Army and police bomb disposal teams need a tracked robot that goes to a suspect object in their place. An operator at a distant command post must see the object, take hold of it, move it or set a charge beside it, and drive back. The robot works in streets, houses and stairwells, on floors and at car windows. It must aim its grip without help from anyone nearby.

It holds its place and its load if power fails. A stop control on the robot cuts every drive that could hurt someone, while radio and pictures stay on. It lays the team's twin firing line but contains no firing circuit. Unit workshops with hand tools and a bench look after it. The maker is a small firm with ordinary sheet-metal and machining equipment.

| Subject | Target or limit |
|---|---|
| Volume | 40 a year |
| Works cost | 30,000 euros each, tooling included |
| Mass, ready to work | 160 kg at most |
| Width | 600 mm at most |
| Length, arm drawn back | 1.7 m at most |
| Load at full reach | 5 kg |
| Reach ahead of the tracks | 1.8 m at least |
| Straight push into an opening, vehicle standing | 300 mm at least |
| Objects gripped | up to 120 mm across, also from the floor |
| Stairs | 180 mm risers, up to 35 degrees |
| Speed on the level | 0.45 m/s at least |
| Duty on one charge | 1 hour, with 20 minutes of driving |
| Firing line carried | 80 m at least |
| Supply, to suit the teams' equipment | 24 V |
| Raising the rear by hand | 800 N |
| Recovery points, lifted or dragged | 1,400 N each |
| Surroundings | rain, 100 mm of standing water, up to 50 °C |

# The design

## What stairs and a long reach ask

Two cases size the machine. On 35 degree stairs, the 160 kg limit plus 5 kg needs 165 × 9.81 × sin 35° = 928 N of pull. At full reach, the load tries to turn the shoulder, elbow and head, and to tip the vehicle.

With 180 mm risers, the nosings lie 180/sin 35° = 314 mm apart. Six road wheels at 175 mm pitch give 875 mm of ground contact, so at least two nosings carry the tracks along the flight.

## A hull that swings instead of flippers

A step needs a track that rises ahead of the first wheel, and the weight must move uphill. Flipper tracks could do this. A pair as wide as the main tracks adds 120 mm plus gaps to a 500 mm vehicle, which breaks the 600 mm limit.

I hang the hull on four equal 245 mm links over two wheel beams. A 47 degree swing carries it 195 mm forward. The upper idler then stands ahead of the front road wheel, with its centre about 350 mm high. With the hull aft, the rear run leads in the same way for climbing in reverse. The links nearly match the mean of the track's two rising runs, so the belt's path changes by less than 2 mm.

Two 1,500 N actuators act at a lever of at least 0.215 m: 3,000 × 0.215 = 645 Nm. The hull and arm, estimated at 107 kg, plus the load need 112 × 9.81 × 0.245 × sin 62° = 238 Nm on the stairs.

Across the width, each side has half the 296 mm hull, 16 mm for the links, a 20 mm aluminium beam, a 6 mm gap and a 60 mm track.

## Drives and tracks

The belt's pitch line runs at 83.5 mm radius on the sprocket, so 928 N asks 39 Nm of each track. A 24:1 gearmotor and a 2:1 chain give 43 Nm rated and 75 Nm peak. At 375 degrees per second, that is 0.55 m/s and 281 W from a 350 W motor. The chain lets the motors lie inside the hull, one behind the other. Spring-applied brakes are meant to hold the robot on a slope. On the stairs each needs 39/48 = 0.8 Nm at its motor; that rating is still to be specified.

The track is rubber over an aramid ply that breaks at 20 kN; the peak drive pull is 75/0.0835 = 900 N. Lugs on the inside mesh with the sprocket and run in grooves in the wheels. The upper idler sits on a crank, and a screw jack sets the tension.

The 14 wheels are acetal on ball bearings. Their seats are 0.18 mm tight when cool. At 50 °C, the difference in expansion takes about 0.08 mm of this. Acetal also creeps, so the grip left after long use must be worked out before release.

## Aiming without a turret

A turret would aim the arm while the tracks stand still. Over the side, however, the tipping edge is only 0.25 m from the middle. The other 106 kg would resist with 26 kg·m, against about 23 kg·m from load and boom. That margin is too thin, and a slewing ring and drive would cost more. The tracks turn the whole vehicle instead.

Over the front, the load, boom and lower arm tip with about 27 kg·m round the front axle. The remaining 106 kg balances that if its centre is 0.25 m behind the axle. I expect about 0.5 m with the hull aft.

## An arm held by screws

The lower arm is 670 mm long and folds back over the hull. Geared rotary joints would need large, costly reducers. Bought linear actuators with self-locking screws hold their position unpowered.

At full reach, the grip is 2.23 m ahead of the shoulder and 1.78 m from the elbow. I estimate the boom and head at 14.1 kg, centred 0.75 m beyond the elbow.

| Joint | Needed | Available |
|---|---|---|
| Shoulder | about 320 Nm | 2 × 2,500 N × 0.110 m = 550 Nm |
| Elbow | 87 + 104 = 191 Nm | 2,500 N × 0.106 m = 265 Nm |
| Head tilt | 20 Nm for the load, about 7 Nm for the head | 30 Nm |

The levers are the shortest in each joint's travel. The head tilts through worm gears, which also hold without a brake.

## A boom that pushes straight

A fixed boom 150 mm longer would meet both reach and parked length. It could push straight only by moving shoulder, elbow and head together. A telescope with 350 mm of stroke does it with one motor.

The outer tube is 45 mm square with 2 mm walls, and the inner one is 38 mm with 2.5 mm walls. Both are aluminium and stand on a corner. Even the whole elbow moment gives only about 57 MPa in the outer tube: 191,000 × 29.7/99,500. The alloy, 6061-T6, yields at about 240 MPa. The square section stops rotation without a key. Acetal guides carry the inner tube, and a two-start lead screw drives it. A brake is needed here because I don't rely on this steep thread to hold.

## Grip and firing line

Two parallel fingers keep the pads facing each other from shut to 150 mm open. A self-locking M12 screw pulls their cranks. Each jaw presses with at least 235 N, so 5 kg needs a friction coefficient of only 49/(2 × 235) = 0.10. A V in each jaw takes pipes.

The reel has room for 340 cm³ of line. A twin line of 1.2 × 2.4 mm, 100 m long, takes 288 cm³. It has no connection to the robot's wiring.

## Power, sealing and leads

Two 12 V, 22 Ah lead batteries give 528 Wh. A lithium pack would be lighter, but the mass limit leaves room for lead and the cost aim favours it. Lead batteries can give off gas, so a welded bulkhead separates their vented bay from the sealed electrical room. The lowest screw heads under the hull stand 143 mm above the ground.

The stop button opens the motor contactor and releases the brakes to close. Radio and cameras have a separate feed. Coiled leads follow the elbow and telescope, and slip rings pass the camera pan and claw roll. Sealed plugs let the workshop change an actuator without opening its wiring.

## Forty robots and one mould

At 40 a year, the cost aim rules out dies for the hull and wheels. The hull is laser-cut and bent 5052 sheet, welded; its belly is one strip with four bends. Links and brackets are laser-cut steel, with the seats of bushes and dowels reamed afterwards. Wheels are turned from rod, clamps are milled, and each sprocket has two laser-cut toothed plates. The rear camera's pan head, the arm board's cover and the boom's terminal hood are sintered nylon, which needs no tooling.

Only the track earns a mould: its lugs, cleats and ply must form one piece. The mould parts through the lugs, which taper from 18 mm at the belt to 9 mm.

## Building and servicing it

The hull is welded and painted first. Masts, links, track drives, wheel beams and electrics follow, then the lower arm and tracks. The telescope is built on a bench and slid in from the rear. Head, claw and outside leads come last.

Shims take up welding errors at the shoulder. Three deck hatches reach the batteries, boards and drives. To change a track, the fitter slackens the jack and removes the idler and the sprocket's outer rim.

## Check against the brief

| Target | Verdict |
|---|---|
| 40 a year | Met in the choice of processes; one mould |
| Works cost | Not costed; a costing with the mould is due before release. Bought actuators, lead batteries and laser-cut sheet serve it |
| Mass | Met by estimate, 140 kg; to be weighed |
| Width and length | Met, 500 mm and 1.5 m |
| 5 kg at full reach | Met by calculation on level ground, with the hull aft and the load centred in the grip; head tilt has only about 3 Nm spare, so the head's estimated weight must be confirmed |
| Reach and straight push | Met, 2.0 m and 350 mm |
| Grip | Met, 150 mm; reaches the floor |
| Stairs | Rated torque is 10% above the need at 165 kg, before track friction. If friction takes more, the chain needs a higher ratio, for which the speed leaves room; climbing, balance and cleat grip to be tested |
| Speed | Met, 0.55 m/s |
| Duty | To be tested |
| Firing line | Met, 100 m |
| 24 V supply | Met |
| Holding without power | Met for the arm and grip by self-locking screws, worms and the telescope's brake; the track brakes' hold on 35 degree stairs to be tested; the camera mount may move |
| Stop control | Met; cuts all drives except the camera's |
| Raising the rear | Handle strength met, about 67 MPa in its 16 mm rod at 800 N, against a yield of about 110 MPa for 6061-T4; the force that raises the rear is to be tested |
| Recovery points | Eye strength met, 13 MPa at its root for 1,400 N upward, where welded 5052 bears about 65 MPa; the stress in the 5 mm end wall behind it is to be calculated, then tested |
| Rain, water and heat | To be tested |
| Distant operator | Two cameras and a radio are fitted; their range, also from inside houses, is to be tested |

The links' lower ends clear the ground by only 43 mm and the ties between the wheel beams by 60 mm, so rubble between the tracks can stop the robot. This stays open: the teams have yet to say what it must cross, and more height means raising the link feet and ties. At the arm's forward limit, its horn clears the deck by only 2.4 mm and depends on the actuators' end switches. Hull, arm and horn may each be 1 mm out from welding, which can close that gap, so the lift stroke must be shortened or the horn trimmed. The telescope's guide clearance also leaves an estimated 1.3 mm of play each way at the claw. I accept that so the drawn tubes slide without machining.

design.py (build123d, millimetres) builds the pieces and their assembly, and ends with product, the parts list, where each made piece names the folder of its shop programs. Its other words: bodies: what moves as one, the first standing still; joins: how the copies of a body hold; joints: a tree, each at 0 in the pose drawn; stops: copies that meet at the end of a range; loops: pins that close a linkage; couples: gears, screws, belts and cables; rolls: how it runs on the floor; springs: their two ends; order: each copy with the way it comes from, and how far; show: about six seconds of the product at work; along: threaded on before the wire is fixed; yearly: how many are made in a year; spec: the ratings, loads, sizes and flows of such a product; drives: what moves each axis; tools: tool points with their payload; harnesses: wires and cables with their ends, holds and runs, cut to length. Part 1 of 5:

FILE: design.py
"""Tracked bomb disposal robot: a hull that swings on four links over two wheel beams, an A-frame lower arm and a
telescopic boom on linear actuators, a tilting head with a claw, two aerials and a pan and tilt camera.
X is forward, Y left, Z up; x = 0 lies at the rear road wheel."""

import math
from collections import defaultdict
from contextlib import contextmanager
from functools import cache, partial

from build123d import *


def polar(radius, angle, centre=(0, 0)):
    return centre[0] + radius * math.cos(math.radians(angle)), centre[1] + radius * math.sin(math.radians(angle))


def heading(a, b):
    return math.degrees(math.atan2(b[1] - a[1], b[0] - a[0]))


def ring(d, count, start=0):
    return [polar(d / 2, start + k * 360 / count) for k in range(count)]


def grid(xs, ys):
    return [(x, y) for x in xs for y in ys]


def border(x0, x1, half, along, across):
    """Evenly spaced points round a rectangle, corners included."""
    xs = [x0 + (x1 - x0) * k / along for k in range(along + 1)]
    return grid(xs, (-half, half)) + grid((x0, x1), [half * (2 * k / across - 1) for k in range(1, across)])


SIDES = {"right": -1, "left": 1}
PITCH = {3: 0.5, 4: 0.7, 5: 0.8, 6: 1, 8: 1.25, 10: 1.5, 12: 1.75}
CLEAR = {3: 3.4, 4: 4.5, 5: 5.5, 6: 6.6, 8: 9, 10: 11, 12: 12.5}
GLAND_PITCH = 1.5  # EN 60423 M12
# Press seats of the bearings; that of the 6001 lies in acetal, and is still 0.07 tight at 60 C
SEATS = {6001: 27.82, 6004: 41.99, 7200: 29.99, 3200: 29.99}
DOWEL_SEATS = {4: 3.98, 6: 5.98, 8: 7.98}  # press seats of ISO 2338 m6 dowels
CLINCH = {5: (6.4, 8.7, 2), 6: (8.7, 11, 4), 8: (10.5, 12.7, 5.5)}  # self-clinching nuts: hole, diameter, height

# Running gear
TRACK_Y, TRACK_W, BELT_T = 220, 60, 7
CLEAT_H, CLEAT_ROOT, CLEAT_TIP, CLEATS = 13, 20, 14, 76
LUG_H, LUG_ROOT, LUG_TIP, LUG_W = 12, 20, 9, 28
CORD_W, CORD_T, CORD_PIN = 54, 1.6, 3  # the ply, and the mould's pins that centre it
WHEEL_D, WHEEL_PITCH, WHEEL_GROOVE = 115, 175, LUG_W + 3
AXLE_Z = CLEAT_H + BELT_T + WHEEL_D / 2
AXLES = [(k * WHEEL_PITCH, AXLE_Z) for k in range(6)]
IDLER = (764, 338)
SPROCKET, SPROCKET_D, SPROCKET_TEETH, SPROCKET_T = (-90, 275), 160, 15, 15
RIM_BORE, RIM_W = 116, TRACK_W / 2 - SPROCKET_T
HUB_FLANGE, HUB_SPIGOT = 9, 41
RIM_SCREWS, HUB_SCREWS = ring(134, 5), ring(48, 5)
HUB_WASHER_T = 1.6  # ISO 7089 M6; the hub screws end inside the flange, clear of the bearing housing
TRACK_WHEELS = [(*AXLES[0], WHEEL_D / 2), (*AXLES[-1], WHEEL_D / 2), (*IDLER, WHEEL_D / 2), (*SPROCKET, SPROCKET_D / 2)]
BEAM_IN, BEAM_T = 164, 20
BEAM_OUT = BEAM_IN + BEAM_T
TIES, TIE_D = [(262, 75), (612, 75)], 30
STUB_THREAD, STUB_COLLAR, STUB_SPAN = 16, 14, 44
STUB_FLANGE, STUB_FLANGE_T, STUB_FLATS = 28, 8, 24
EYE_D, EYE_W, EYE_COLLAR = 12, 20, 26
FORK_GAP, FORK_W = 20.6, 40.6
CAP_D, CAP_H = 30, 5

# Hull shift
# Length and lean of the links are the mean of the track's two rising runs, so that it stays taut as the hull swings.
LINK_L, LINK_W, LINK_T, LINK_LEAN, SHIFT_SWING = 245, 46, 10, 27, 47
LINK_FEET = {"rear": (148, 66), "front": (796, 66)}
LINK_HEADS = {end: polar(LINK_L, 90 + LINK_LEAN, foot) for end, foot in LINK_FEET.items()}
PIVOT_D, PIVOT_THREAD, PIVOT_COLLAR, PIVOT_END, PIVOT_FLATS = 20, 20, 2, 13.3, 27
BUSH_D, BUSH_L, BUSH_FLANGE = 24, 12, 2
SHIFT_BASE, SHIFT_EYE = (55, 178), (849, 155)
ANCHOR_BOLTS, ANCHOR_SEATS, ANCHOR_T = (-64, -42), (183, TRACK_Y + FORK_W / 2), 20

# Track tensioner
CARRIER_BOLTS = [(552, 245), (566, 185), (628, 325)]
SPACER_L, OUTRIGGER_T, CARRIER_T = 16, 10, 10
CRANK_PIVOT, CRANK_CLAMP, CRANK_SWING = (818, 262), (733, 215), 8  # the swing takes up or gives 13 of track
CRANK_HOLE, CRANK_SINK = 10.5, 22.4  # the pivot takes an ISO 10642 M10 head
JACK_FOOT, JACK_EYE, JACK_TOP = (640, 211), (706, 286), 62

# Hull
HULL_HALF, SIDE_T, BELLY_T, BELLY_R = 148, 6, 5, 7.5
HULL_IN = HULL_HALF - SIDE_T
HULL_REAR, HULL_NOSE, DECK_Z, DECK_T = -170, 774, 366, 8
BELLY_Z = 153
FLOOR_Z, KEEL_Z = BELLY_Z + BELLY_T / 2, BELLY_Z - BELLY_T / 2
BELLY_PATH = [(-163, DECK_Z - DECK_T), (-163, 260), (-56, BELLY_Z), (612, BELLY_Z), (767, 308), (767, DECK_Z - DECK_T)]
HATCH_HALF, HATCH_LAP, COVER_T, GASKET_T, GASKET_SQUEEZE = 122, 19, 3, 2, 0.3
HATCHES = {"rear": (-142, -12, 2, 3), "main": (168, 401, 3, 3), "battery": (440, 625, 1, 1)}  # from, to, screw gaps along and across
RADIO_SCREWS = grid((-105, -23), (404, 436))
HANDLE_X, HANDLE_HALF, HANDLE_H, HANDLE_D, HANDLE_R = 20, 122, 56, 16, 32
REAR_WALL, STOP_AT, SWITCH_AT = BELLY_PATH[0][0] - BELLY_T / 2, (-45, 310), (30, 310)  # y and z on the rear wall
SWITCH_FLANGE, SWITCH_FLANGE_T, SWITCH_D, SWITCH_DEPTH, SWITCH_STUD_L = 72, 8, 58, 30, 15
SWITCH_SCREWS, SWITCH_STUDS = grid((-27.5, 27.5), (-27.5, 27.5)), dict(zip(("charge", "run", "in"), ring(36, 3)))
SWITCH_TABS = {"in": {"Cable lug": 180}, "run": {"Cable lug": 180, "Fuse block": -90}, "charge": {"Fuse block": 90}}  # the way each points
TAB_W, TAB_T, CABLE_LUG_END, FUSE_OUTLET = 15, 1.5, (30, 0, 4), (31, 0, 16)
NOSE_WALL = BELLY_PATH[-1][0] + BELLY_T / 2
SLING_Y, SLING_Z, SLING_T, SLING_W, SLING_OUT, SLING_HOLE = 120, 335, 10, 40, 24, 18  # lifting and towing eyes
DECK_SOCKETS = {"right": (134, -70), "left": (134, 70), "charge": (134, 0), "trunk": (668, -70), "signal": (668, -100)}
RADIO_GLAND, BREATHER = (58, 80), (-120, 85)
SIDE_SOCKET, GUARD_D, GUARD_H, GUARD_FLOOR = (330, 228), 35, 12, 2

# Track drives: 24:1 planetary gearmotors and ISO 606 06B chains
CHAIN_PITCH, CHAIN_Y, PINION_TEETH, WHEEL_TEETH = 9.525, 122, 13, 26
MOTORS = {"right": (12, 203), "left": (98, 203)}
CHAIN_LINKS = {"right": 46, "left": 62}
MOTOR_FACE, MOTOR_SHAFT, MOTOR_SCREWS = 106, 16, ring(58, 4, 45)
MOUNT_T, MOUNT_R, MOUNT_W = 6, 6, 78
MOUNT_DROP = MOTORS["left"][1] - FLOOR_Z
MOUNT_PATH = [(MOUNT_T / 2, 38), (MOUNT_T / 2, MOUNT_T / 2 - MOUNT_DROP), (-184, MOUNT_T / 2 - MOUNT_DROP)]
MOUNT_SCREWS, MOUNT_TRAVEL, SEAL_WASHER_T = grid((-26, 0, 26), [-22]) + grid((-26, 26), [-172]), 5, 3
HOUSING_SCREWS, HOUSING_SPIGOT, HOUSING_FLANGE, HOUSING_L = ring(70, 4, 45), 52, 10, 46
TAPER_FROM, TAPER_TO, TAPER_SCREWS, TAPER_SCREW_D = -22, 3, ring(45, 2, 90), 9.5  # taper bush 1210, from the chain's middle
TAPER = [(47.5, TAPER_FROM), (44, TAPER_TO)]
CHAIN_SPACER_L = 13
DRIVE_JOURNAL = 20.01  # k5 under the turning inner rings of the 6004 bearings
CAP_DRAW = 1.5  # each hub stands so far past the shaft, so that its cap clamps it with 0.5 left under the cap's boss
SHAFT_IN, SHAFT_OUT = CHAIN_Y + TAPER_FROM - HULL_HALF + CAP_DRAW, TRACK_Y - SPROCKET_T + HUB_SPIGOT - HULL_HALF - CAP_DRAW
KEYS = {"Bush key": (-34, 20), "Key": (72, 45)}  # middle and length
KEY_W, KEY_SEAT, KEY_TOP, KEY_GRIP = 6, 6.5, 12.8, 5.96  # DIN 6885 on a 20 shaft, seat P9

# Inside the hull
BATTERY, BATTERY_PLAY, BULKHEAD_T = (77, 181, 167), 4, 4  # the play on each side is filled by a foam pad
BULKHEAD_X = HATCHES["battery"][0] - BULKHEAD_T
BATTERY_BAY = (BULKHEAD_X + BULKHEAD_T, BULKHEAD_X + BULKHEAD_T + 2 * (BATTERY[0] + BATTERY_PLAY))
BATTERY_XS, STRAP_XS = ([sum(BATTERY_BAY) / 2 + s * apart / 2 for s in (-1, 1)] for apart in (BATTERY[0], 101))
BATTERY_STOP, BATTERY_POST, FUSE_STUD = (5, 200, 40), (-23.5, 76, 161), (22, 0, 24)
BULKHEAD_GLANDS = {"plus": (-120, 300), "minus": (-120, 272), "trunk": (-70, 340), "signal": (-30, 340)}
VENT_W, VENT_L = 5, 25  # EN 62485-2: four slots low and four high give 4.8 cm2 each way, where 3 are asked
FLOOR_VENTS, NOSE_VENTS = grid((505, 537), (-122, 122)), grid([348], (-51, -17, 17, 51))
STRAP_T, STRAP_R, STRAP_W, STRAP_SCREW, PAD_T = 2, 2, 30, 110, 6
STRAP_TOP, STRAP_LEG = (size + BATTERY_PLAY + STRAP_T / 2 for size in (BATTERY[2], BATTERY[1] / 2))
STRAP_PATH = [(-119, 1), (-STRAP_LEG, 1), (-STRAP_LEG, STRAP_TOP), (STRAP_LEG, STRAP_TOP), (STRAP_LEG, 1), (119, 1)]
AMPLIFIER_AT, CONTACTOR_AT, BREAKERS_AT = (240, 0), (242, 70), (228, -96)
AMPLIFIER_SCREWS, UNIT_SCREWS = grid((-28, 28), (-38, 38)), [(-22, 0), (22, 0)]
LOOM_BAR, LOOM_W, LOOM_T, LOOM_PITCH = (188, 282), 24, 3, 12
TRAY_AT, TRAY, TRAY_T, TRAY_LIFT = (362, 0), (140, 236), 2, 15
TRAY_MOUNTS = grid((-40, 40), (-110, 110))
BOARD, BOARD_T, BOARD_Y, STANDOFF_L = (130, 96), 1.6, 52, 10
BOARD_SCREWS = grid((-60, 60), (-43, 43)) + [(0, 0)]

# Masts, radio and rear camera
MAST_X, MAST_Y, MAST_FOOT, MAST_ARM_T = -267, 178, 368, 10
MAST_ARM_BOLTS, SOCKET_BOLTS = [(-148, 346), (-112, 346)], [(MAST_X - 21, 352), (MAST_X + 21, 352)]
SOCKET, SOCKET_Z, SOCKET_SCREW_Z = (62, 40, 80), 338, 398
POLE_D, POLE_WALL, POLE_L, STUMP_L = 28, 2, 274, 84
STAFF_D, STAFF_WALL, STAFF_Z, STAFF_L = 20, 2, 596, 288
NECK_D, NECK_Z, NECK_L = 16, 860, 104
DISH_Z, DISH_H, RADOME_D, RADOME_H = 946, 26, 74, 82
REAR_BAR_D = 20
RADIO_AT, RADIO = (-69, HULL_HALF, 392), (148, 70, 140)
PAN_AT = (-100, 180)
SERVO, SERVO_H, SERVO_TOP = 44, 26, 30
SERVO_THROUGH, SERVO_TAPPED, SERVO_HORN = ring(50, 2, 45), ring(50, 2, 135), ring(22, 4, 45)
TILT_SEAT, TILT_Z, TIE_BRIDGE = -44, 56, (-16, -9)
CAMERA, CAMERA_SCREWS = (60, 50, 44), [(-14, 0), (14, 0)]
VISOR_T, VISOR_R, CAMERA_OUT = 2, 2, 31
VISOR_PATH = [(VISOR_T / 2, -18), (VISOR_T / 2, 23), (58, 23)]

# Lower arm: x runs from the shoulder to the elbow, z to its underside
SHOULDER, ARM_L, ARM_ANGLE = (720, 435), 670, 137.5
ELBOW = polar(ARM_L, ARM_ANGLE, SHOULDER)
BRACKET_T, BRACKET_BOLTS, BRACKET_DOWELS = 10, grid((676, 700, 724, 748), (341,)), [(657, 348), (750, 319)]
RAIL_T, RAIL_W, RAIL_R, RAIL_WIDE, RAIL_NARROW = 10, 50, 20, 137, 39
# Hull, arm and horn are weldments that hold 1 either way. The gaps between them are shimmed to suit: the horn tight, the shoulder
# with running play on each side
SHIM_GAP, SHOULDER_PLAY, SHOULDER_END = 2, 0.2, 17
RAIL_PATH = [(-42, RAIL_WIDE), (265, RAIL_WIDE), (600, RAIL_NARROW), (ARM_L + 19, RAIL_NARROW)]
LIFT_BASE, LIFT_LEVER, LIFT_Y = (106, 417), 195, 180
CROSS_D, CROSS_WALL, CROSS_HALF, LIFT_SHAFT_D = 30, 4, 167.7, PIVOT_D - 0.07
CROSS_SEAT, CROSS_SCREW, LIFT_SHOULDER = 18, 115, CROSS_HALF + BUSH_FLANGE
HORN_T, HORN_BORE, HORN_SCREWS, HORN_TUBE, HORN_EYE = 8, 36, grid((-30, 30), (-14, 14)), (-4, -62), (30, -72)
HORN_HALF = RAIL_WIDE - RAIL_T / 2 - SHIM_GAP - HORN_T
WEB_T, WEB_FROM, WEB_TO = 4, 222, 585
BRACE_X, BRACE_D, BRACE_WALL = 616, 40, 10
BOX_X, BOX, BOX_WALL, BOX_FOOT = 306, (156, 186, 61), 3, 6
BOX_SCREWS = grid((-70, 70), (-85, 85))
WEB_SOCKETS = {"trunk": (256, -70), "signal": (292, -70), "elbow": (256, 70), "head": (330, 70), "tail": (408, -40)}
WEB_GLAND = (350, -70)
REEL_AT, REEL_D, REEL_W, REEL_SEAT, REEL_KNOB = (492, 104), 138, 42.5, -60, (-50, 0)
REEL_DRUM, REEL_FILL, REEL_POSTS = 64, 132, [polar(25, angle) for angle in (-60, 60)]
REEL_SLOT = ((43, -13), (43, 13), 6)
HANGER_T, HANGER_R, HANGER_SCREWS = 4, 5, grid((-18, 18), (32,))
HANGER_DROP = REEL_AT[1] - RAIL_W / 2 - WEB_T
HANGER_PATH = [(44, HANGER_T / 2), (HANGER_T / 2, HANGER_T / 2), (HANGER_T / 2, HANGER_DROP + 18)]

# Linear actuators: gearbox end, motor end, motor diameter and offset, tube end, closed length, stroke
ROD_D, TUBE_D = 28, 46
ARM_ACTUATOR = dict(box=82, motor=162, motor_d=54, offset=62, tube=445, closed=485, stroke=305)
LIFT_ACTUATOR = dict(ARM_ACTUATOR, stroke=280)  # its end switch stops the arm before the horn meets the deck
SHIFT_ACTUATOR = dict(box=134, motor=218, motor_d=46, offset=66, tube=490, closed=599, stroke=196)  # its ends are those of the swing

# Boom: x runs along its axis from above the elbow pin
BOOM_ANGLE, BOOM_RISE = 31.5, 55
OUTER, OUTER_WALL, OUTER_R, OUTER_FROM, OUTER_TO = 45, 2, 5, -190, 860
INNER, INNER_WALL, INNER_R, INNER_FROM, INNER_TO = 38, 2.5, 4.5, -152, 910
REACH = 350
GUIDE_PLAY, CLAMP_PLAY, LEAD_IN = 0.6, 0.3, 0.8  # over drawn tube that is held to 0.2 across its flats
CRADLE_W, CRADLE_TOP, CRADLE_UNDER, FORK_UNDER, ROD_EYE = 63.6, -38, -50, -62, (169, -64)
CRADLE_SCREW_LEAN = 40  # the elbow pin's set screw leans back, so that its key passes the arm's brace
CLAMP, CLAMP_L, CLAMP_EAR, CLAMP_SLIT, LEVER_Z = 61, 70, 16, 2, 46
MID_CLAMP, FRONT_CLAMP, TAIL_CLAMP, TAIL_CLAMP_L, TAIL_LEVER = 77, 226, -76, 54, 18
MID_BOLTS, TAIL_BOLTS, FOOT_ROWS = (15, 50), (14, 40), (-14, 14)
EAR_L, FLUTE_D, FLUTE_L, FLUTES = 26, 10, 15, grid((-29, 29), [16])
GUIDE_AT, GUIDE_D, GUIDE_T, GUIDE_STEM, WIPER_W = OUTER_TO - 30, 28, 1.3, 10, 10
TAIL_D, TAIL_WALL, BAND_D, BAND_FROM, BAND_L, CAN_L = 80, 2, 96, -242, 36, 74
TAIL_SCREWS = (0, 180, 270)
DRAIN_D, WEEP_D, SEAL_W = 5, 3, 7
THRUST_AT = OUTER_FROM - SEAL_W
PISTON_L, PISTON_PINS, PISTON_PIN_Z = 22, (-11.5, 11.5), 12
CROSS_PIN_D, CROSS_PIN_L, CROSS_PIN_SLOT = 8, INNER + 1, (2, 1)
NUT_SCREWS, FLANGE_SCREWS = grid(PISTON_PINS, PISTON_PINS), ring(78, 4, 45)
CLIP_EYE, CLIP_T, CLAMP_CLIP = (10, 4.5), 2, 48
HOOD_SCREWS, HOOD_W, HOOD_WALL = [(-17, -18), (17, -18)], 48, 3.5
HOOD = [(0, 8), (-48, 38), (-76, -6), (-14, -40), (0, -40)]

# Coiled leads: cable diameter, coil diameter, turns, and the line in which the coil hangs
COILS = {"Elbow coil": (6.5, 42, 13, [(548, 66, 812), (503, 58, 935)]),
         "Boom coil": (6.5, 42, 19, [(591, 48, 975), (684, 40, 942), (775, 40, 992), (817, 45, 1132), (830, 62, 1262)]),
         "Tail coil": (5, 21, 28, [(345, -45, 530), (298, -35, 458), (250, 0, 505), (222, 40, 620), (180, 52, 760)])}
PLUG_SEAT, PLUG_L, BOOT_HALF, HANGER_BLOCK, HANGER_OUTLET = 5, 42, 20, (40, 14, 10), 13

# Wrist and head
BLOCK_FROM, BLOCK, BLOCK_L, BLOCK_BOLT = 866, 64, 38, 10
BLOCK_REACH, BLOCK_GAP = 96, 28  # two cheeks run on inside the channel
CHANNEL_T, CHANNEL_R, CHANNEL_FROM, CHANNEL_TO, CHANNEL_FLOOR = 4, 5, 886, 1052, -33
CHANNEL_PATH = [(-34, 26), (-34, CHANNEL_FLOOR - 2), (34, CHANNEL_FLOOR - 2), (34, 26)]
CHANNEL_STATIONS, CHANNEL_ROWS = (895, 953), (-15, 17)
CHANNEL_SCREWS = grid(CHANNEL_STATIONS, CHANNEL_ROWS)
STAY_SCREWS = grid(CHANNEL_STATIONS[:1], CHANNEL_ROWS)  # behind the sweep of the head's cheek
STAY_CLIP, STAY_W, STAY_T = (745, CHANNEL_ROWS[1]), 18, 4
WRIST, WORM_OFFSET, GEARBOX_SCREWS = (1025, 14), 40, grid((-18, 16), (-14, 14))
CHEEK_Y, CHEEK_T, CHEEK_HUB, CHEEK_SCREWS = 44, 5, ring(30, 4, 45), grid((-9, 27), (84, 108))
ROLL_X, ROLL_Z, ROLL_H, ROLL_TOP = 9, 74, 44, 50
# The camera hangs upright under a flange of its arm. The slant of the bend, the flange's lean and the toe of its holes aim it at the grip.
CAMERA_BEND, CAMERA_SLANT, CAMERA_LEAN, CAMERA_TOE, CAMERA_AIM = (-116, 106), 18, 5, 15, 8  # the aim is set by so much each way
CAMERA_ARM_T, CAMERA_ARM_R, CAMERA_FLANGE, CAMERA_SEAT = 4, 5, (56, 48), 36
CAMERA_ARM_Y = CHEEK_Y + CHEEK_T + CAMERA_ARM_T / 2
CAMERA_ARM_PATH = [(165, CAMERA_ARM_Y), (0, CAMERA_ARM_Y), polar(CAMERA_FLANGE[0], 90 + CAMERA_LEAN, (0, CAMERA_ARM_Y))]

# Claw
CLAW_SCREWS, BODY_SCREWS, JAW_MOTOR_SCREWS = ring(64, 4, 45), grid((-9, 9), (-19.5, 19.5)), ring(21, 2, 45)
CLAW_FLANGE, CLAW_FLANGE_T, CLAW_D, CLAW_BORE, CLAW_SPIGOT = 74, 5, 54, 33, 37
JAW_MOTOR_D, JAW_MOTOR_L, JAW_MOTOR_PILOT = 32, 100, 15
CLAW_WEB, CLAW_BEARING, CLAW_NECK, CLAW_FLOOR, CLAW_SLOT, CLAW_W = 90, 109, 113, 127, 19, 28
KNUCKLE, KNUCKLE_STEP = (45, CLAW_FLOOR + 47), (26, -13)
IDLE_KNUCKLE = (KNUCKLE[0] + KNUCKLE_STEP[0], KNUCKLE[1] + KNUCKLE_STEP[1])
PRONG_IN, PRONG_OUT = 9, IDLE_KNUCKLE[0] + 9
PRONG_RELIEF = [(30, CLAW_NECK - 12, 7), (PRONG_OUT + 15, CLAW_NECK - 12, 7), (PRONG_OUT + 15, CLAW_FLOOR + 33, 7), (30, CLAW_FLOOR + 6, 7)]
FINGER_L, FINGER_W, FINGER_T, FINGER_DOWELS = 75, 16, 4, [(12, 0), (34, 0)]
FINGER_SHUT, FINGER_OPEN, FINGER_WIDE = -12, 10, 52  # their outward lean: shut, as drawn, and 150 open
FINGER_MIDDLE = (FINGER_SHUT + FINGER_WIDE) / 2
CRANK_L, PULL_L, PULL_W, NUT_H, NUT_PIN = 28, 24, 12, 22, (19, 7)
JAW_T, TONGUE_T, JAW_FACE, JAW_TIP, JAW_PAD = 10, 9.5, -26.3, 73, (17, 32, 3)
VEE_AT, VEE_HALF, VEE_SLOPE = 33, 21, 20
VEE_ROOT = (JAW_FACE + VEE_HALF * math.tan(math.radians(VEE_SLOPE)), VEE_AT)


def crank_pin(lean):
    return polar(CRANK_L, 180 + FINGER_MIDDLE - lean, KNUCKLE)


def nut_height(lean):
    """Where the claw nut's underside stands when the fingers lean so far."""
    x, z = crank_pin(lean)
    return z - math.sqrt(PULL_L ** 2 - (x - NUT_PIN[0]) ** 2) - NUT_PIN[1]


NUT_STOPS = round(nut_height(FINGER_SHUT), 1), round(nut_height(FINGER_WIDE) + NUT_H, 1)


# ---------------------------------------------------------------- Features

FRONT = Plane((0, 0, 0), (1, 0, 0), (0, -1, 0))  # faces -Y; points are (x, z)
BACK = Plane((0, 0, 0), (0, 0, 1), (0, 1, 0))  # faces +Y; points are (z, x)
RIGHT = Plane((0, 0, 0), (0, 1, 0), (1, 0, 0))  # faces +X; points are (y, z)
LEFT = Plane((0, 0, 0), (0, 0, 1), (-1, 0, 0))  # faces -X; points are (z, y)
UNDER = Plane((0, 0, 0), (0, 1, 0), (0, 0, -1))  # faces -Z; points are (y, x)


def swapped(points):
    return [(b, a) for a, b in points]


def shifted(points, by):
    return [(x + by[0], y + by[1]) for x, y in points]


def radial(angle):
    """A plane that faces outward from Z at that angle; its x runs along Z."""
    return Plane((0, 0, 0), (0, 0, 1), (*polar(1, angle), 0))


def outline(points, radius=0):
    """A polygon of points (x, y) or (x, y, corner radius)."""
    with BuildSketch() as sketch:
        Polygon(*[p[:2] for p in points], align=None)
        for x, y, r, *_ in [(*p, radius) for p in points]:
            if r:
                fillet(sketch.vertices().sort_by_distance((x, y, 0))[0], r)
    return sketch.sketch


def oblong(w, h, radius=0, at=(0, 0), turn=0):
    with BuildSketch() as sketch, Locations(at):
        RectangleRounded(w, h, radius, rotation=turn) if radius else Rectangle(w, h, rotation=turn)
    return sketch.sketch


def discs(d, *points):
    with BuildSketch() as sketch, Locations(*points or [(0, 0)]):
        Circle(d / 2)
    return sketch.sketch


def slot(a, b, w):
    with BuildSketch() as sketch, Locations(((a[0] + b[0]) / 2, (a[1] + b[1]) / 2)):
        SlotCenterToCenter(math.dist(a, b), w, rotation=heading(a, b))
    return sketch.sketch


def hexagon(flats):
    with BuildSketch() as sketch:
        RegularPolygon(flats / 2, 6, major_radius=False)
    return sketch.sketch


def wrap(circles, more=0):
    """The face inside a taut band round circles (x, y, r), given anticlockwise."""
    pairs = list(zip(circles, circles[1:] + circles[:1]))
    normals = [heading(a, b) - math.degrees(math.acos((a[2] - b[2]) / math.dist(a[:2], b[:2]))) for a, b in pairs]
    with BuildSketch() as sketch:
        with BuildLine():
            for (a, b), before, after in zip(pairs, normals[-1:] + normals, normals):
                ThreePointArc(*[polar(a[2] + more, before + (after - before) % 360 * f, a) for f in (0, 0.5, 1)])
                Line(polar(a[2] + more, after, a), polar(b[2] + more, after, b))
        make_face()
    return sketch.sketch


def stations(sketch, count, first):
    """Evenly spaced places round a sketch's edge, from the point first; each one's y points outward."""
    edge, middle, places = sketch.wire(), sketch.face().center(), []
    start = edge.param_at_point((*first, 0))
    for k in range(count):
        point, way = edge @ ((start + k / count) % 1), edge % ((start + k / count) % 1)
        way = way if way.cross(point - middle).Z > 0 else -way
        places.append(Location(point, heading((0, 0), tuple(way))))
    return places


def folded(path, t, radius):
    """The edge of a sheet t thick whose middle follows path, bent with that inside radius."""
    ways = [heading(a, b) for a, b in zip(path, path[1:])]
    faces = {1: [], -1: []}
    for point, before, after in zip(path, ways[:1] + ways, ways + ways[-1:]):
        bend = (after - before + 180) % 360 - 180
        for side, face in faces.items():
            corner = polar(t / 2 / math.cos(math.radians(bend / 2)), before + bend / 2 + 90 * side, point)
            face.append((*corner, (radius if bend * side > 0 else radius + t) if bend else 0))
    return outline(faces[-1] + faces[1][::-1])


def pad(sketch, start, end, plane=Plane.XY, mode=Mode.ADD):
    """Extrudes a sketch between two heights over a plane."""
    extrude(plane.offset(start) * sketch, end - start, dir=plane.z_dir, mode=mode)


def cut(sketch, start=-1200, end=1200, plane=Plane.XY):
    pad(sketch, start, end, plane, Mode.SUBTRACT)


def trim(sketch, plane):
    pad(sketch, -1200, 1200, plane, Mode.INTERSECT)


def plate(sketch, t):
    pad(sketch, -t / 2, t / 2)


def spin(*profile):
    """Revolves a profile of points (diameter, z) about Z."""
    revolve(Plane.XZ * outline([(d / 2, *rest) for d, *rest in profile]), Axis.Z)


def sleeve(bore, d, length, edge=0.5):
    spin((bore + 2 * edge, 0), (d - 2 * edge, 0), (d, edge), (d, length - edge), (d - 2 * edge, length),
         (bore + 2 * edge, length), (bore, length - edge), (bore, edge))


def holes(d, points, plane=Plane.XY, start=-1200, end=1200):
    cut(discs(d, *points), start, end, plane)


def thread(d, a, b, male=False, pitch=None):
    return {"male": male, "d": d, "pitch": pitch or PITCH[d], "from": tuple(a), "to": tuple(b)}


def tapped(d, points, top, depth, plane=Plane.XY):
    """Blind threads from the face at top, each with its deeper core hole."""
    holes(d, points, plane, top - depth, top + 0.5)
    holes(round(d - PITCH[d], 1), points, plane, top - depth - 2 * PITCH[d], top - depth)
    return [thread(d, plane.from_local_coords((*p, top)), plane.from_local_coords((*p, top - depth))) for p in points]


def keyway(w=KEY_W, top=KEY_TOP):
    cut(oblong(top, w, at=(top / 2, 0)))


def flats(across, start, end):
    for side in (-1, 1):
        cut(oblong(60, 10, at=(0, side * (across / 2 + 5))), start, end)


def lead_in(across, radius, z, into, turn=45):
    """Chamfers the mouth at z of a square bore that runs on in the direction into."""
    mouth = Pos(0, 0, z) * oblong(across + 2 * LEAD_IN, across + 2 * LEAD_IN, radius + LEAD_IN, turn=turn)
    loft([mouth, Pos(0, 0, z + into * LEAD_IN) * oblong(across, across, radius, turn=turn)], ruled=True, mode=Mode.SUBTRACT)


def end_edges(builder, *ends):
    """The outer edges of the lowest (0) or highest (-1) face."""
    return [edge for end in ends for edge in builder.faces().sort_by(Axis.Z)[end].outer_wire().edges()]


def threaded_tail(length):
    """The profile of an M12 tail under a collar at z = 0, with its relief."""
    return [(0, -length), (9.4, -length), (12, 1.3 - length), (12, -3), (9.6, -3), (9.6, 0)]


# ---------------------------------------------------------------- Pieces

PIECES, SHAPES, THREADS = {}, {}, defaultdict(list)
ALU, SHEET, STEEL, TOUGH = "aluminium 6061-T6", "aluminium 5052-H32", "structural steel S355", "alloy steel 42CrMo4"
STAINLESS, BRONZE, ACETAL, NYLON = "stainless steel 304", "phosphor bronze", "acetal (POM)", "PA12"
GREEN, LEAF, BLACK, PALE = "#3a4b30 paint", "#5f8a58 paint", "#16191e paint", "#c3c6c4 paint"
ANODISED = "#16191e anodised"
GOLD, BRIGHT, DARK, RUBBER = "brass", "aluminium", "#1b1c20 plastic", "black rubber"


def listed(function, entry):
    name = function.__name__[5:].replace("_", " ").capitalize()
    PIECES[name], SHAPES[name] = entry, cache(function)
    return SHAPES[name]


def made(material, finish):
    return lambda f: listed(f, {"folder": f.__name__[5:], "material": material, "finish": finish})


def bought(what, finish, grams, material="steel"):
    return lambda f: listed(f, {"bought": what, "finish": finish, "grams": grams, "material": material})


# Running gear


@made(ALU, BLACK)
def make_wheel_beam():
    with BuildPart() as beam:
        plate(outline([(-30, 46, 24), (905, 46, 24), (905, 104, 16), (872, 104, 8), (865, 171, 14), (835, 171, 14),
                       (815, 104, 12), (-30, 104, 24)]), BEAM_T)
        holes(12, [*AXLES, *LINK_FEET.values(), SHIFT_EYE])
        holes(CLEAR[10], TIES)
    THREADS["Wheel beam"] = [thread(12, (*p, BEAM_T / 2), (*p, -BEAM_T / 2)) for p in (*AXLES, *LINK_FEET.values(), SHIFT_EYE)]
    return beam.part


def tie_bar(d, half, screw):
    with BuildPart() as bar:
        plate(discs(d), 2 * half)
        for plane in (Plane.XY, UNDER):
            tapped(screw, [(0, 0)], half, 24, plane)
    return bar.part


@made(ALU, BLACK)
def make_cross_tie():
    return tie_bar(TIE_D, BEAM_IN, 10)


def stub(name, collar_d, collar, d, end, tail=STUB_THREAD, spanner=STUB_FLATS):
    """A pin with an M12 tail, a flange with two flats, a collar, and a journal that ends in an M6 hole."""
    flange = min(collar, STUB_FLANGE_T)
    with BuildPart() as pin:
        spin(*threaded_tail(tail), (collar_d, 0), (collar_d, collar), (d, collar), (d, end - 0.6), (d - 1.2, end), (0, end))
        pad(discs(STUB_FLANGE), 0, flange)
        flats(spanner, 0, flange)
        tapped(6, [(0, 0)], end, 10)
    THREADS[name] = [thread(12, (0, 0, -3), (0, 0, -tail), male=True)]
    return pin.part


@made(TOUGH, GOLD)
def make_stub_axle():
    return stub("Stub axle", 17, STUB_COLLAR, 11.98, STUB_COLLAR + STUB_SPAN - 0.3)


@made(TOUGH, GOLD)
def make_eye_pin():
    return stub("Eye pin", 20, EYE_COLLAR - 0.2, EYE_D - 0.06, EYE_COLLAR + EYE_W + 0.2)


@made(TOUGH, "zinc steel")
def make_pivot_pin():
    return stub("Pivot pin", 32, PIVOT_COLLAR, PIVOT_D - 0.07, PIVOT_END, PIVOT_THREAD, PIVOT_FLATS)


@made("free-cutting steel 11SMnPb30", GOLD)
def make_end_cap():
    with BuildPart() as cap:
        spin((6.6, 0), (16, 0), (16, 1), (CAP_D, 1), (CAP_D, CAP_H - 1), (CAP_D - 2, CAP_H), (13.5, CAP_H), (6.6, CAP_H - 3.45))
    return cap.part


@made(BRONZE, "bronze")
def make_pivot_bush():
    """The bore closes by 0.04 as the bush is pressed in."""
    bore = PIVOT_D + 0.06
    with BuildPart() as bush:
        spin((PIVOT_D + 1, 0), (32, 0), (32, BUSH_FLANGE), (BUSH_D + 0.05, BUSH_FLANGE), (BUSH_D + 0.05, BUSH_L - 1),
             (BUSH_D - 0.6, BUSH_L), (PIVOT_D + 0.6, BUSH_L), (bore, BUSH_L - 0.3), (bore, 0.5))
    return bush.part


@made(ACETAL, DARK)
def make_road_wheel():
    face, seat, root = TRACK_W / 2, STUB_SPAN / 2 - 8, WHEEL_D - 2 * LUG_H - 4
    half = [(24, seat), (SEATS[6001], seat), (SEATS[6001], seat + 7.5), (29, seat + 8), (33, seat + 8), (33, face - 4),
            (96, face - 4), (104, face), (WHEEL_D - 3, face), (WHEEL_D, face - 1.5), (WHEEL_D, WHEEL_GROOVE / 2), (root, WHEEL_GROOVE / 2)]
    with BuildPart() as wheel:
        spin(*half, *[(d, -z) for d, z in reversed(half)])
    return wheel.part


@made(ALU, BRIGHT)
def make_wheel_spacer():
    with BuildPart() as spacer:
        sleeve(12.2, 17, STUB_SPAN - 16, 0.3)
    return spacer.part


def cord_line():
    return wrap(TRACK_WHEELS, (BELT_T + CORD_T) / 2) - wrap(TRACK_WHEELS, (BELT_T - CORD_T) / 2)


@bought("endless woven aramid ply 54 x 1.6 x 2660, dipped for rubber, breaks at 20 kN", "#c9b04a fabric", 250, "fabric")
def make_track_ply():
    with BuildPart() as ply:
        plate(cord_line(), CORD_W)
    return ply.part


@made("rubber NR", "#34373c rubber")
def make_track():
    """80 Shore A, cured on the aramid ply, which lies on the pitch line and carries the pull."""
    out, root = BELT_T / 2, BELT_T / 2 - 2
    cleat = outline([(-CLEAT_ROOT / 2, root), (CLEAT_ROOT / 2, root), (CLEAT_TIP / 2, out + CLEAT_H), (-CLEAT_TIP / 2, out + CLEAT_H)])
    lug = outline([(-LUG_TIP / 2, -out - LUG_H), (LUG_TIP / 2, -out - LUG_H), (LUG_ROOT / 2, -root), (-LUG_ROOT / 2, -root)])
    places = stations(wrap(TRACK_WHEELS, out), CLEATS, polar(SPROCKET_D / 2 + out, 180, SPROCKET))
    with BuildPart() as track:
        plate(wrap(TRACK_WHEELS, BELT_T) - wrap(TRACK_WHEELS), TRACK_W)
        plate(Sketch([place * cleat for place in places]) & wrap(TRACK_WHEELS, BELT_T + CLEAT_H), TRACK_W)
        plate(Sketch([place * lug for place in places]), LUG_W)
        cut(cord_line(), -CORD_W / 2, CORD_W / 2)
        holes(CORD_PIN, places[::4], start=CORD_W / 2)
        holes(CORD_PIN, places[::4], end=-CORD_W / 2)
    return track.part


@made(ALU, ANODISED)
def make_sprocket_plate():
    """Two lie side by side in each sprocket."""
    tip, root = SPROCKET_D / 2 + 1, SPROCKET_D / 2 - LUG_H - 1.5
    pocket = outline([(root, -5.2, 2), (tip, -11.7), (tip, 11.7), (root, 5.2, 2)])
    window = outline([(32, -9), (49, -24), (59, 0), (49, 24), (32, 9)], 6)
    with BuildPart() as sprocket:
        plate(discs(SPROCKET_D), SPROCKET_T)
        cut(Sketch([Rot(0, 0, 180 + k * 360 / SPROCKET_TEETH) * pocket for k in range(SPROCKET_TEETH)]))
        cut(Sketch([Rot(0, 0, 36 + k * 72) * window for k in range(5)]))
        holes(34.3, [(0, 0)])
        holes(CLEAR[6], HUB_SCREWS)
        holes(CLEAR[5], RIM_SCREWS)
    return sprocket.part


@made(ALU, ANODISED)
def make_outer_rim():
    with BuildPart() as rim:
        sleeve(RIM_BORE, SPROCKET_D, RIM_W, 1)
        holes(CLEAR[5], RIM_SCREWS)
        holes(10, RIM_SCREWS, start=RIM_W - 5.5)
    return rim.part


@made(ALU, ANODISED)
def make_inner_rim():
    with BuildPart() as rim:
        sleeve(RIM_BORE, SPROCKET_D, RIM_W, 1)
        holes(5, RIM_SCREWS)
    return rim.part


@made("steel C45", "blackened steel")
def make_sprocket_hub():
    """Clamped against the shaft's shoulder by the end cap; z = 0 is the face that the sprocket plate lies on."""
    with BuildPart() as hub:
        spin((21, -HUB_FLANGE), (61, -HUB_FLANGE), (62, 0.5 - HUB_FLANGE), (62, 0), (34, 0), (34, HUB_SPIGOT - 1), (32, HUB_SPIGOT),
             (21, HUB_SPIGOT), (20, HUB_SPIGOT - 0.5), (20, 0.5 - HUB_FLANGE))
        keyway()
        holes(6, HUB_SCREWS)
    return hub.part


@made(ALU, ANODISED)
def make_bearing_housing():
    """Seats for two 6004 bearings and a 25 x 42 x 7 lip seal; z = 0 lies on the hull side."""
    seat = SEATS[6004]
    with BuildPart() as housing:
        spin((43, -10), (HOUSING_SPIGOT - 1.3, -10), (HOUSING_SPIGOT - 0.3, -9.5), (HOUSING_SPIGOT - 0.3, 0), (84, 0),
             (84, HOUSING_FLANGE - 1), (82, HOUSING_FLANGE), (56, HOUSING_FLANGE), (56, HOUSING_L - 1), (54, HOUSING_L), (43, HOUSING_L),
             (seat, HOUSING_L - 0.5), (seat, 24), (37, 24), (37, 2), (seat, 2), (seat, -9.5))
        holes(CLEAR[6], HOUSING_SCREWS)
    return housing.part


@made(TOUGH, "blackened steel")
def make_drive_shaft():
    """The seal's land begins with the 18 degree lead-in of DIN 3760."""
    with BuildPart() as shaft:
        spin((0, SHAFT_IN), (19, SHAFT_IN), (19.98, SHAFT_IN + 0.5), (19.98, -11), (DRIVE_JOURNAL, -10), (DRIVE_JOURNAL, 36), (23, 36),
             (25, 39), (25, 46.5), (24, 48), (19.98, 48), (19.98, SHAFT_OUT - 0.5), (19, SHAFT_OUT), (0, SHAFT_OUT))
        for z, length in KEYS.values():
            cut(slot((0, z - (length - KEY_W) / 2), (0, z + (length - KEY_W) / 2), KEY_GRIP), KEY_SEAT, 20, RIGHT)
        tapped(6, [(0, 0)], SHAFT_OUT, 10)
        tapped(6, [(0, 0)], -SHAFT_IN, 10, UNDER)
    return shaft.part


@made(ALU, BRIGHT)
def make_shaft_spacer():
    with BuildPart() as spacer:
        sleeve(20.2, 26, 22, 0.3)
    return spacer.part


@made(ALU, BRIGHT)
def make_chain_spacer():
    with BuildPart() as spacer:
        sleeve(20.2, 26, CHAIN_SPACER_L, 0.3)
    return spacer.part


@made("mild steel S235", "zinc steel")
def make_motor_mount():
    """x runs outward along the motor's axis, y up; the foot lies under the motor."""
    with BuildPart() as mount:
        plate(folded(MOUNT_PATH, MOUNT_T, MOUNT_R), MOUNT_W)
        holes(40.4, [(0, 0)], RIGHT)
        holes(CLEAR[6], MOTOR_SCREWS, RIGHT)
        holes(8, swapped(MOUNT_SCREWS), FRONT)
    return mount.part


# Hull shift and track tensioner


@made(STEEL, BLACK)
def make_swing_link():
    with BuildPart() as link:
        plate(slot((0, 0), (LINK_L, 0), LINK_W), LINK_T)
        holes(BUSH_D, [(0, 0), (LINK_L, 0)])
    return link.part


@made(STEEL, GOLD)
def make_shift_anchor():
    """Reaches from the hull side round the rear link to the actuator's eye; drawn from above."""
    rear, post, nose = ANCHOR_BOLTS[0] - 10, ANCHOR_BOLTS[1] + 9, SHIFT_BASE[0] + 13
    (heel, far), near, gap, step = ANCHOR_SEATS, TRACK_Y - FORK_W / 2, FORK_GAP / 2, sum(ANCHOR_BOLTS) / 2
    with BuildPart() as anchor:
        plate(outline([(rear, HULL_HALF), (post, HULL_HALF), (post, near, 10), (nose, near, 2), (nose, TRACK_Y - gap, 1),
                       (0, TRACK_Y - gap, 8), (0, TRACK_Y + gap, 8), (nose, TRACK_Y + gap, 1), (nose, far, 2), (step, far, 3),
                       (step, heel, 3), (rear, heel, 3)]), ANCHOR_T)
        holes(EYE_D, [(SHIFT_BASE[0], 0)], FRONT)
        holes(CLEAR[8], grid(ANCHOR_BOLTS, [0]), FRONT)
    return anchor.part


@made("stainless steel 303", "stainless steel")
def make_clevis_pin():
    """With the groove for a DIN 6799 clip of size 9."""
    d, groove = EYE_D - 0.06, -FORK_W - 0.3
    with BuildPart() as pin:
        spin((0, groove - 4.5), (d - 2, groove - 4.5), (d, groove - 3.5), (d, groove - 1.2), (9, groove - 1.2), (9, groove),
             (d, groove), (d, 0), (19, 0), (19, 3), (17, 4), (0, 4))
    return pin.part


@made(ALU, ANODISED)
def make_carrier_spacer():
    with BuildPart() as spacer:
        sleeve(8.5, 22, SPACER_L)
    return spacer.part


@made(STEEL, BLACK)
def make_outrigger():
    with BuildPart() as outrigger:
        plate(outline([(535, 249), (620, 343), (672, 336), (722, 284), (837, 284), (837, 243), (742, 194), (630, 194), (578, 166),
                       (550, 170)], 10), OUTRIGGER_T)
        holes(CLEAR[8], CARRIER_BOLTS)
        holes(14, [JACK_FOOT])
        cut(wrap([(*LINK_HEADS["front"], CAP_D / 2 + 3), (*JACK_EYE, 25), (700, 330, 30)]))
        holes(10, [CRANK_PIVOT, CRANK_CLAMP])
    return outrigger.part


@made(STEEL, "#c9c2b2 paint")
def make_idler_carrier():
    with BuildPart() as carrier:
        plate(outline([(526, 247), (616, 350), (694, 346), (628, 240), (660, 218), (648, 191), (616, 191), (584, 158), (545, 162)], 5),
              CARRIER_T)
        holes(CLEAR[8], CARRIER_BOLTS)
        holes(12, [JACK_FOOT])
    THREADS["Idler carrier"] = [thread(12, (*JACK_FOOT, CARRIER_T / 2), (*JACK_FOOT, -CARRIER_T / 2))]
    return carrier.part


@made(STEEL, BLACK)
def make_idler_crank():
    """The right one. Its pivot screw lies flush, as the track runs past it when the hull swings forward."""
    radius, middle = math.dist(CRANK_PIVOT, CRANK_CLAMP), heading(CRANK_PIVOT, CRANK_CLAMP)
    arc = [polar(radius, middle + k * CRANK_SWING, CRANK_PIVOT) for k in (-1, 0, 1)]
    with BuildSketch() as travel:
        SlotArc(Edge.make_three_point_arc(*arc), CLEAR[10])
    with BuildPart() as crank:
        plate(wrap([(*arc[2], 18), (*CRANK_PIVOT, 18), (*IDLER, 20), (*JACK_EYE, 17)]), CARRIER_T)
        holes(12, [IDLER, JACK_EYE])
        with Locations((*CRANK_PIVOT, CARRIER_T / 2)):
            CounterSinkHole(CRANK_HOLE / 2, CRANK_SINK / 2, counter_sink_angle=90)
        cut(travel.sketch)
    THREADS["Idler crank"] = [thread(12, (*p, CARRIER_T / 2), (*p, -CARRIER_T / 2)) for p in (IDLER, JACK_EYE)]
    return crank.part


@made(STEEL, BLACK)
def make_left_idler_crank():
    THREADS["Left idler crank"] = [thread(12, (x, -y, CARRIER_T / 2), (x, -y, -CARRIER_T / 2)) for x, y in (IDLER, JACK_EYE)]
    return mirror(make_idler_crank(), Plane.XZ)


@made(ALU, ANODISED)
def make_jack_barrel():
    with BuildPart() as barrel:
        spin((0, -20), (STUB_SPAN - 4, -20), (STUB_SPAN, -18), (STUB_SPAN, JACK_TOP - 1), (STUB_SPAN - 2, JACK_TOP), (0, JACK_TOP))
        holes(CLEAR[12], [(0, 0)], start=20)
        holes(12.1, [(0, 0)], FRONT)
    return barrel.part


@made("stainless steel 303", "stainless steel")
def make_jack_nut():
    """Turned by a tommy bar."""
    with BuildPart() as nut:
        spin((12, 0), (44, 0), (46, 1), (46, 9), (44, 10), (12, 10))
        for angle in range(45, 360, 90):
            holes(5, [(5, 0)], radial(angle), 15, 30)
    THREADS["Jack nut"] = [thread(12, (0, 0, 10), (0, 0, 0))]
    return nut.part


@made(TOUGH, GOLD)
def make_jack_screw():
    with BuildPart() as jack:
        spin(*[(d, z - 12) for d, z in threaded_tail(52)], (EYE_W, -12), (EYE_W, 10), (EYE_W - 2, 11), (0, 11))
        holes(EYE_D, [(0, 0)], FRONT)
    THREADS["Jack screw"] = [thread(12, (0, 0, -15), (0, 0, -64), male=True)]
    return jack.part


# Hull


SIDE_NUTS = {6: shifted(HOUSING_SCREWS, SPROCKET), 8: CARRIER_BOLTS + BRACKET_BOLTS + MAST_ARM_BOLTS + grid(ANCHOR_BOLTS, SHIFT_BASE[1:])}


@made(SHEET, GREEN)
def make_hull_side():
    x, z = LIFT_BASE
    with BuildPart() as side:
        plate(outline([(HULL_REAR, DECK_Z), (HULL_REAR, 257, 10), (-60, 147, 10), (616, 147, 10), (HULL_NOSE, 305, 10),
                       (HULL_NOSE, DECK_Z), (x + 44, DECK_Z, 4), (x + 19, z + 25, 22), (x - 19, z + 25, 22), (x - 44, DECK_Z, 4),
                       (-5, DECK_Z, 4), (-5, 450, 4), (-123, 450, 4), (-123, DECK_Z, 4)]), SIDE_T)
        holes(HOUSING_SPIGOT, [SPROCKET])
        holes(CROSS_D + 0.3, [LIFT_BASE])
        holes(CLEAR[12], LINK_HEADS.values())
        holes(12, [SIDE_SOCKET])
        for d, points in SIDE_NUTS.items():
            holes(CLINCH[d][0], points)
        holes(DOWEL_SEATS[8], BRACKET_DOWELS)
        holes(CLEAR[6], RADIO_SCREWS)
    return side.part


@made(ALU, BRIGHT)
def make_socket_guard():
    with BuildPart() as guard:
        spin((CLEAR[12], 0), (GUARD_D - 1, 0), (GUARD_D, 0.5), (GUARD_D, GUARD_H - 1), (GUARD_D - 2, GUARD_H), (28, GUARD_H),
             (27, GUARD_H - 0.5), (27, GUARD_FLOOR), (CLEAR[12], GUARD_FLOOR))
    return guard.part


FLOOR_SCREWS = {"Drive amplifier": shifted(AMPLIFIER_SCREWS, AMPLIFIER_AT), "Contactor": shifted(UNIT_SCREWS, CONTACTOR_AT),
                "Breaker block": shifted(UNIT_SCREWS, BREAKERS_AT), "Tray": shifted(TRAY_MOUNTS, TRAY_AT)}
MOUNT_HOLES = {name: [(MOTORS[name][0] + x, s * (MOTOR_FACE + y)) for x, y in MOUNT_SCREWS] for name, s in SIDES.items()}

@made(SHEET, GREEN)
def make_hull_belly():
    """Drawn from the side, so its z is the robot's -y."""
    with BuildPart() as belly:
        plate(folded(BELLY_PATH, BELLY_T, BELLY_R), 2 * HULL_IN)
        holes(CLEAR[4], [(x, -y) for points in FLOOR_SCREWS.values() for x, y in points], FRONT)
        holes(CLINCH[5][0], grid(STRAP_XS, (-STRAP_SCREW, STRAP_SCREW)), FRONT)
        stop, switch = [(z, -y) for y, z in (STOP_AT, SWITCH_AT)]
        holes(22.4, [stop], RIGHT, end=0)
        holes(SWITCH_D + 1, [switch], RIGHT, end=0)
        holes(CLINCH[5][0], shifted(SWITCH_SCREWS, switch), RIGHT, end=0)
        for x, y in MOUNT_HOLES["left"] + MOUNT_HOLES["right"]:
            cut(slot((x - MOUNT_TRAVEL / 2, -y), (x + MOUNT_TRAVEL / 2, -y), CLEAR[8]), plane=FRONT)
        half = (VENT_L - VENT_W) / 2
        for x, y in FLOOR_VENTS:
            cut(slot((x - half, y), (x + half, y), VENT_W), plane=FRONT)
        for z, y in NOSE_VENTS:
            cut(slot((z, y - half), (z, y + half), VENT_W), 0, plane=RIGHT)
    return belly.part


@made(SHEET, GREEN)
def make_bulkhead():
    """Welded all round, it parts the vented battery bay from the sealed room of motors, contactor and boards."""
    with BuildPart() as bulkhead:
        pad(outline([(-HULL_IN, FLOOR_Z), (HULL_IN, FLOOR_Z), (HULL_IN, DECK_Z - DECK_T), (-HULL_IN, DECK_Z - DECK_T)]), 0, BULKHEAD_T)
        holes(12, BULKHEAD_GLANDS.values())
    return bulkhead.part


def hatch(name, more=0):
    x0, x1, *_ = HATCHES[name]
    return oblong(x1 - x0 + 2 * more, 2 * (HATCH_HALF + more), 8, ((x0 + x1) / 2, 0))


def hatch_screws(name):
    x0, x1, *gaps = HATCHES[name]
    return border(x0 - 10, x1 + 10, HATCH_HALF + 10, *gaps)


@made(SHEET, GREEN)
def make_deck():
    with BuildPart() as deck:
        pad(oblong(HULL_NOSE - HULL_REAR, 2 * HULL_IN, at=((HULL_NOSE + HULL_REAR) / 2, 0)), -DECK_T, 0)
        for name in HATCHES:
            cut(hatch(name))
            holes(5, hatch_screws(name))
        holes(12, [*DECK_SOCKETS.values(), RADIO_GLAND])
    return deck.part


def hatch_cover(name):
    with BuildPart() as cover:
        pad(hatch(name, HATCH_LAP), 0, COVER_T)
        holes(CLEAR[5], hatch_screws(name))
        if name == "rear":
            holes(CLEAR[12], [BREATHER])
    return cover.part


def hatch_gasket(name):
    with BuildPart() as gasket:
        pad(hatch(name, HATCH_LAP) - hatch(name), 0, GASKET_T)
        holes(6, hatch_screws(name))
    return gasket.part


@made(SHEET, GREEN)
def make_main_cover():
    return hatch_cover("main")


@made(SHEET, GREEN)
def make_rear_cover():
    return hatch_cover("rear")


@made(SHEET, GREEN)
def make_battery_cover():
    return hatch_cover("battery")


@made("rubber EPDM", RUBBER)
def make_battery_gasket():
    return hatch_gasket("battery")


@made("rubber EPDM", RUBBER)
def make_main_gasket():
    return hatch_gasket("main")


@made("rubber EPDM", RUBBER)
def make_rear_gasket():
    return hatch_gasket("rear")


@made("aluminium 6061-T4", BLACK)
def make_deck_handle():
    with BuildPart() as handle:
        with BuildLine(Plane.YZ) as path:
            FilletPolyline((-HANDLE_HALF, 0), (-HANDLE_HALF, HANDLE_H), (HANDLE_HALF, HANDLE_H), (HANDLE_HALF, 0), radius=HANDLE_R)
        sweep(discs(HANDLE_D, (0, -HANDLE_HALF)), path.line)
    return handle.part


@made(SHEET, GREEN)
def make_lifting_eye():
    """Takes a 1 t bow shackle. Two are welded to each end of the hull, and any two carry the robot or drag it braked."""
    with BuildPart() as eye:
        plate(oblong(SLING_OUT, SLING_W, at=(SLING_OUT / 2, 0)) + discs(SLING_W, (SLING_OUT, 0)), SLING_T)
        holes(SLING_HOLE, [(SLING_OUT, 0)])
    return eye.part


@made(SHEET, BRIGHT)
def make_battery_strap():
    with BuildPart() as strap:
        plate(folded(STRAP_PATH, STRAP_T, STRAP_R), STRAP_W)
        holes(6.5, grid((-STRAP_SCREW, STRAP_SCREW), [0]), FRONT)
    return strap.part


@made(ALU, GREEN)
def make_battery_stop():
    with BuildPart() as stop:
        pad(oblong(*BATTERY_STOP[:2]), 0, BATTERY_STOP[2])
    return stop.part


@made(SHEET, GREEN)
def make_loom_bar():
    """Stiffens the hull's sides; the cables to the rear are tied to it."""
    with BuildPart() as bar:
        pad(oblong(LOOM_W, 2 * HULL_IN), 0, LOOM_T)
        cut(Sketch([oblong(10, 4, 1.5, (0, (k + 0.5) * LOOM_PITCH)) for k in range(-9, 9)]))
    return bar.part


@made("foam", "black foam")
def make_battery_pad():
    with BuildPart() as cushion:
        pad(oblong(STRAP_W, 110, 2), 0, PAD_T)
    return cushion.part


@made(SHEET, BRIGHT)
def make_board_tray():
    with BuildPart() as tray:
        pad(oblong(*TRAY, 6), 0, TRAY_T)
        holes(CLEAR[4], TRAY_MOUNTS)
        holes(4.2, shifted(BOARD_SCREWS, (0, BOARD_Y)) + shifted(BOARD_SCREWS, (0, -BOARD_Y)))
    return tray.part


def bare_board():
    with BuildPart() as board:
        pad(oblong(*BOARD), 0, BOARD_T)
        holes(3.2, BOARD_SCREWS)
    return board.part


@made("FR4", "green")
def make_controller_board():
    return bare_board()


@made("FR4", "green")
def make_bridge_board():
    return bare_board()


@made("FR4", "green")
def make_arm_board():
    return bare_board()


# Masts and rear camera


@made(ALU, BLACK)
def make_mast_arm():
    with BuildPart() as arm:
        plate(outline([(-300, 340), (-180, 340), (-165, 333), (-98, 333), (-98, 368), (-300, 368)], 4), MAST_ARM_T)
        holes(CLEAR[8], MAST_ARM_BOLTS + SOCKET_BOLTS[1:])
        holes(8, SOCKET_BOLTS[:1])
    return arm.part


@made(ALU, PALE)
def make_rear_bar():
    return tie_bar(REAR_BAR_D, HULL_HALF, 8)
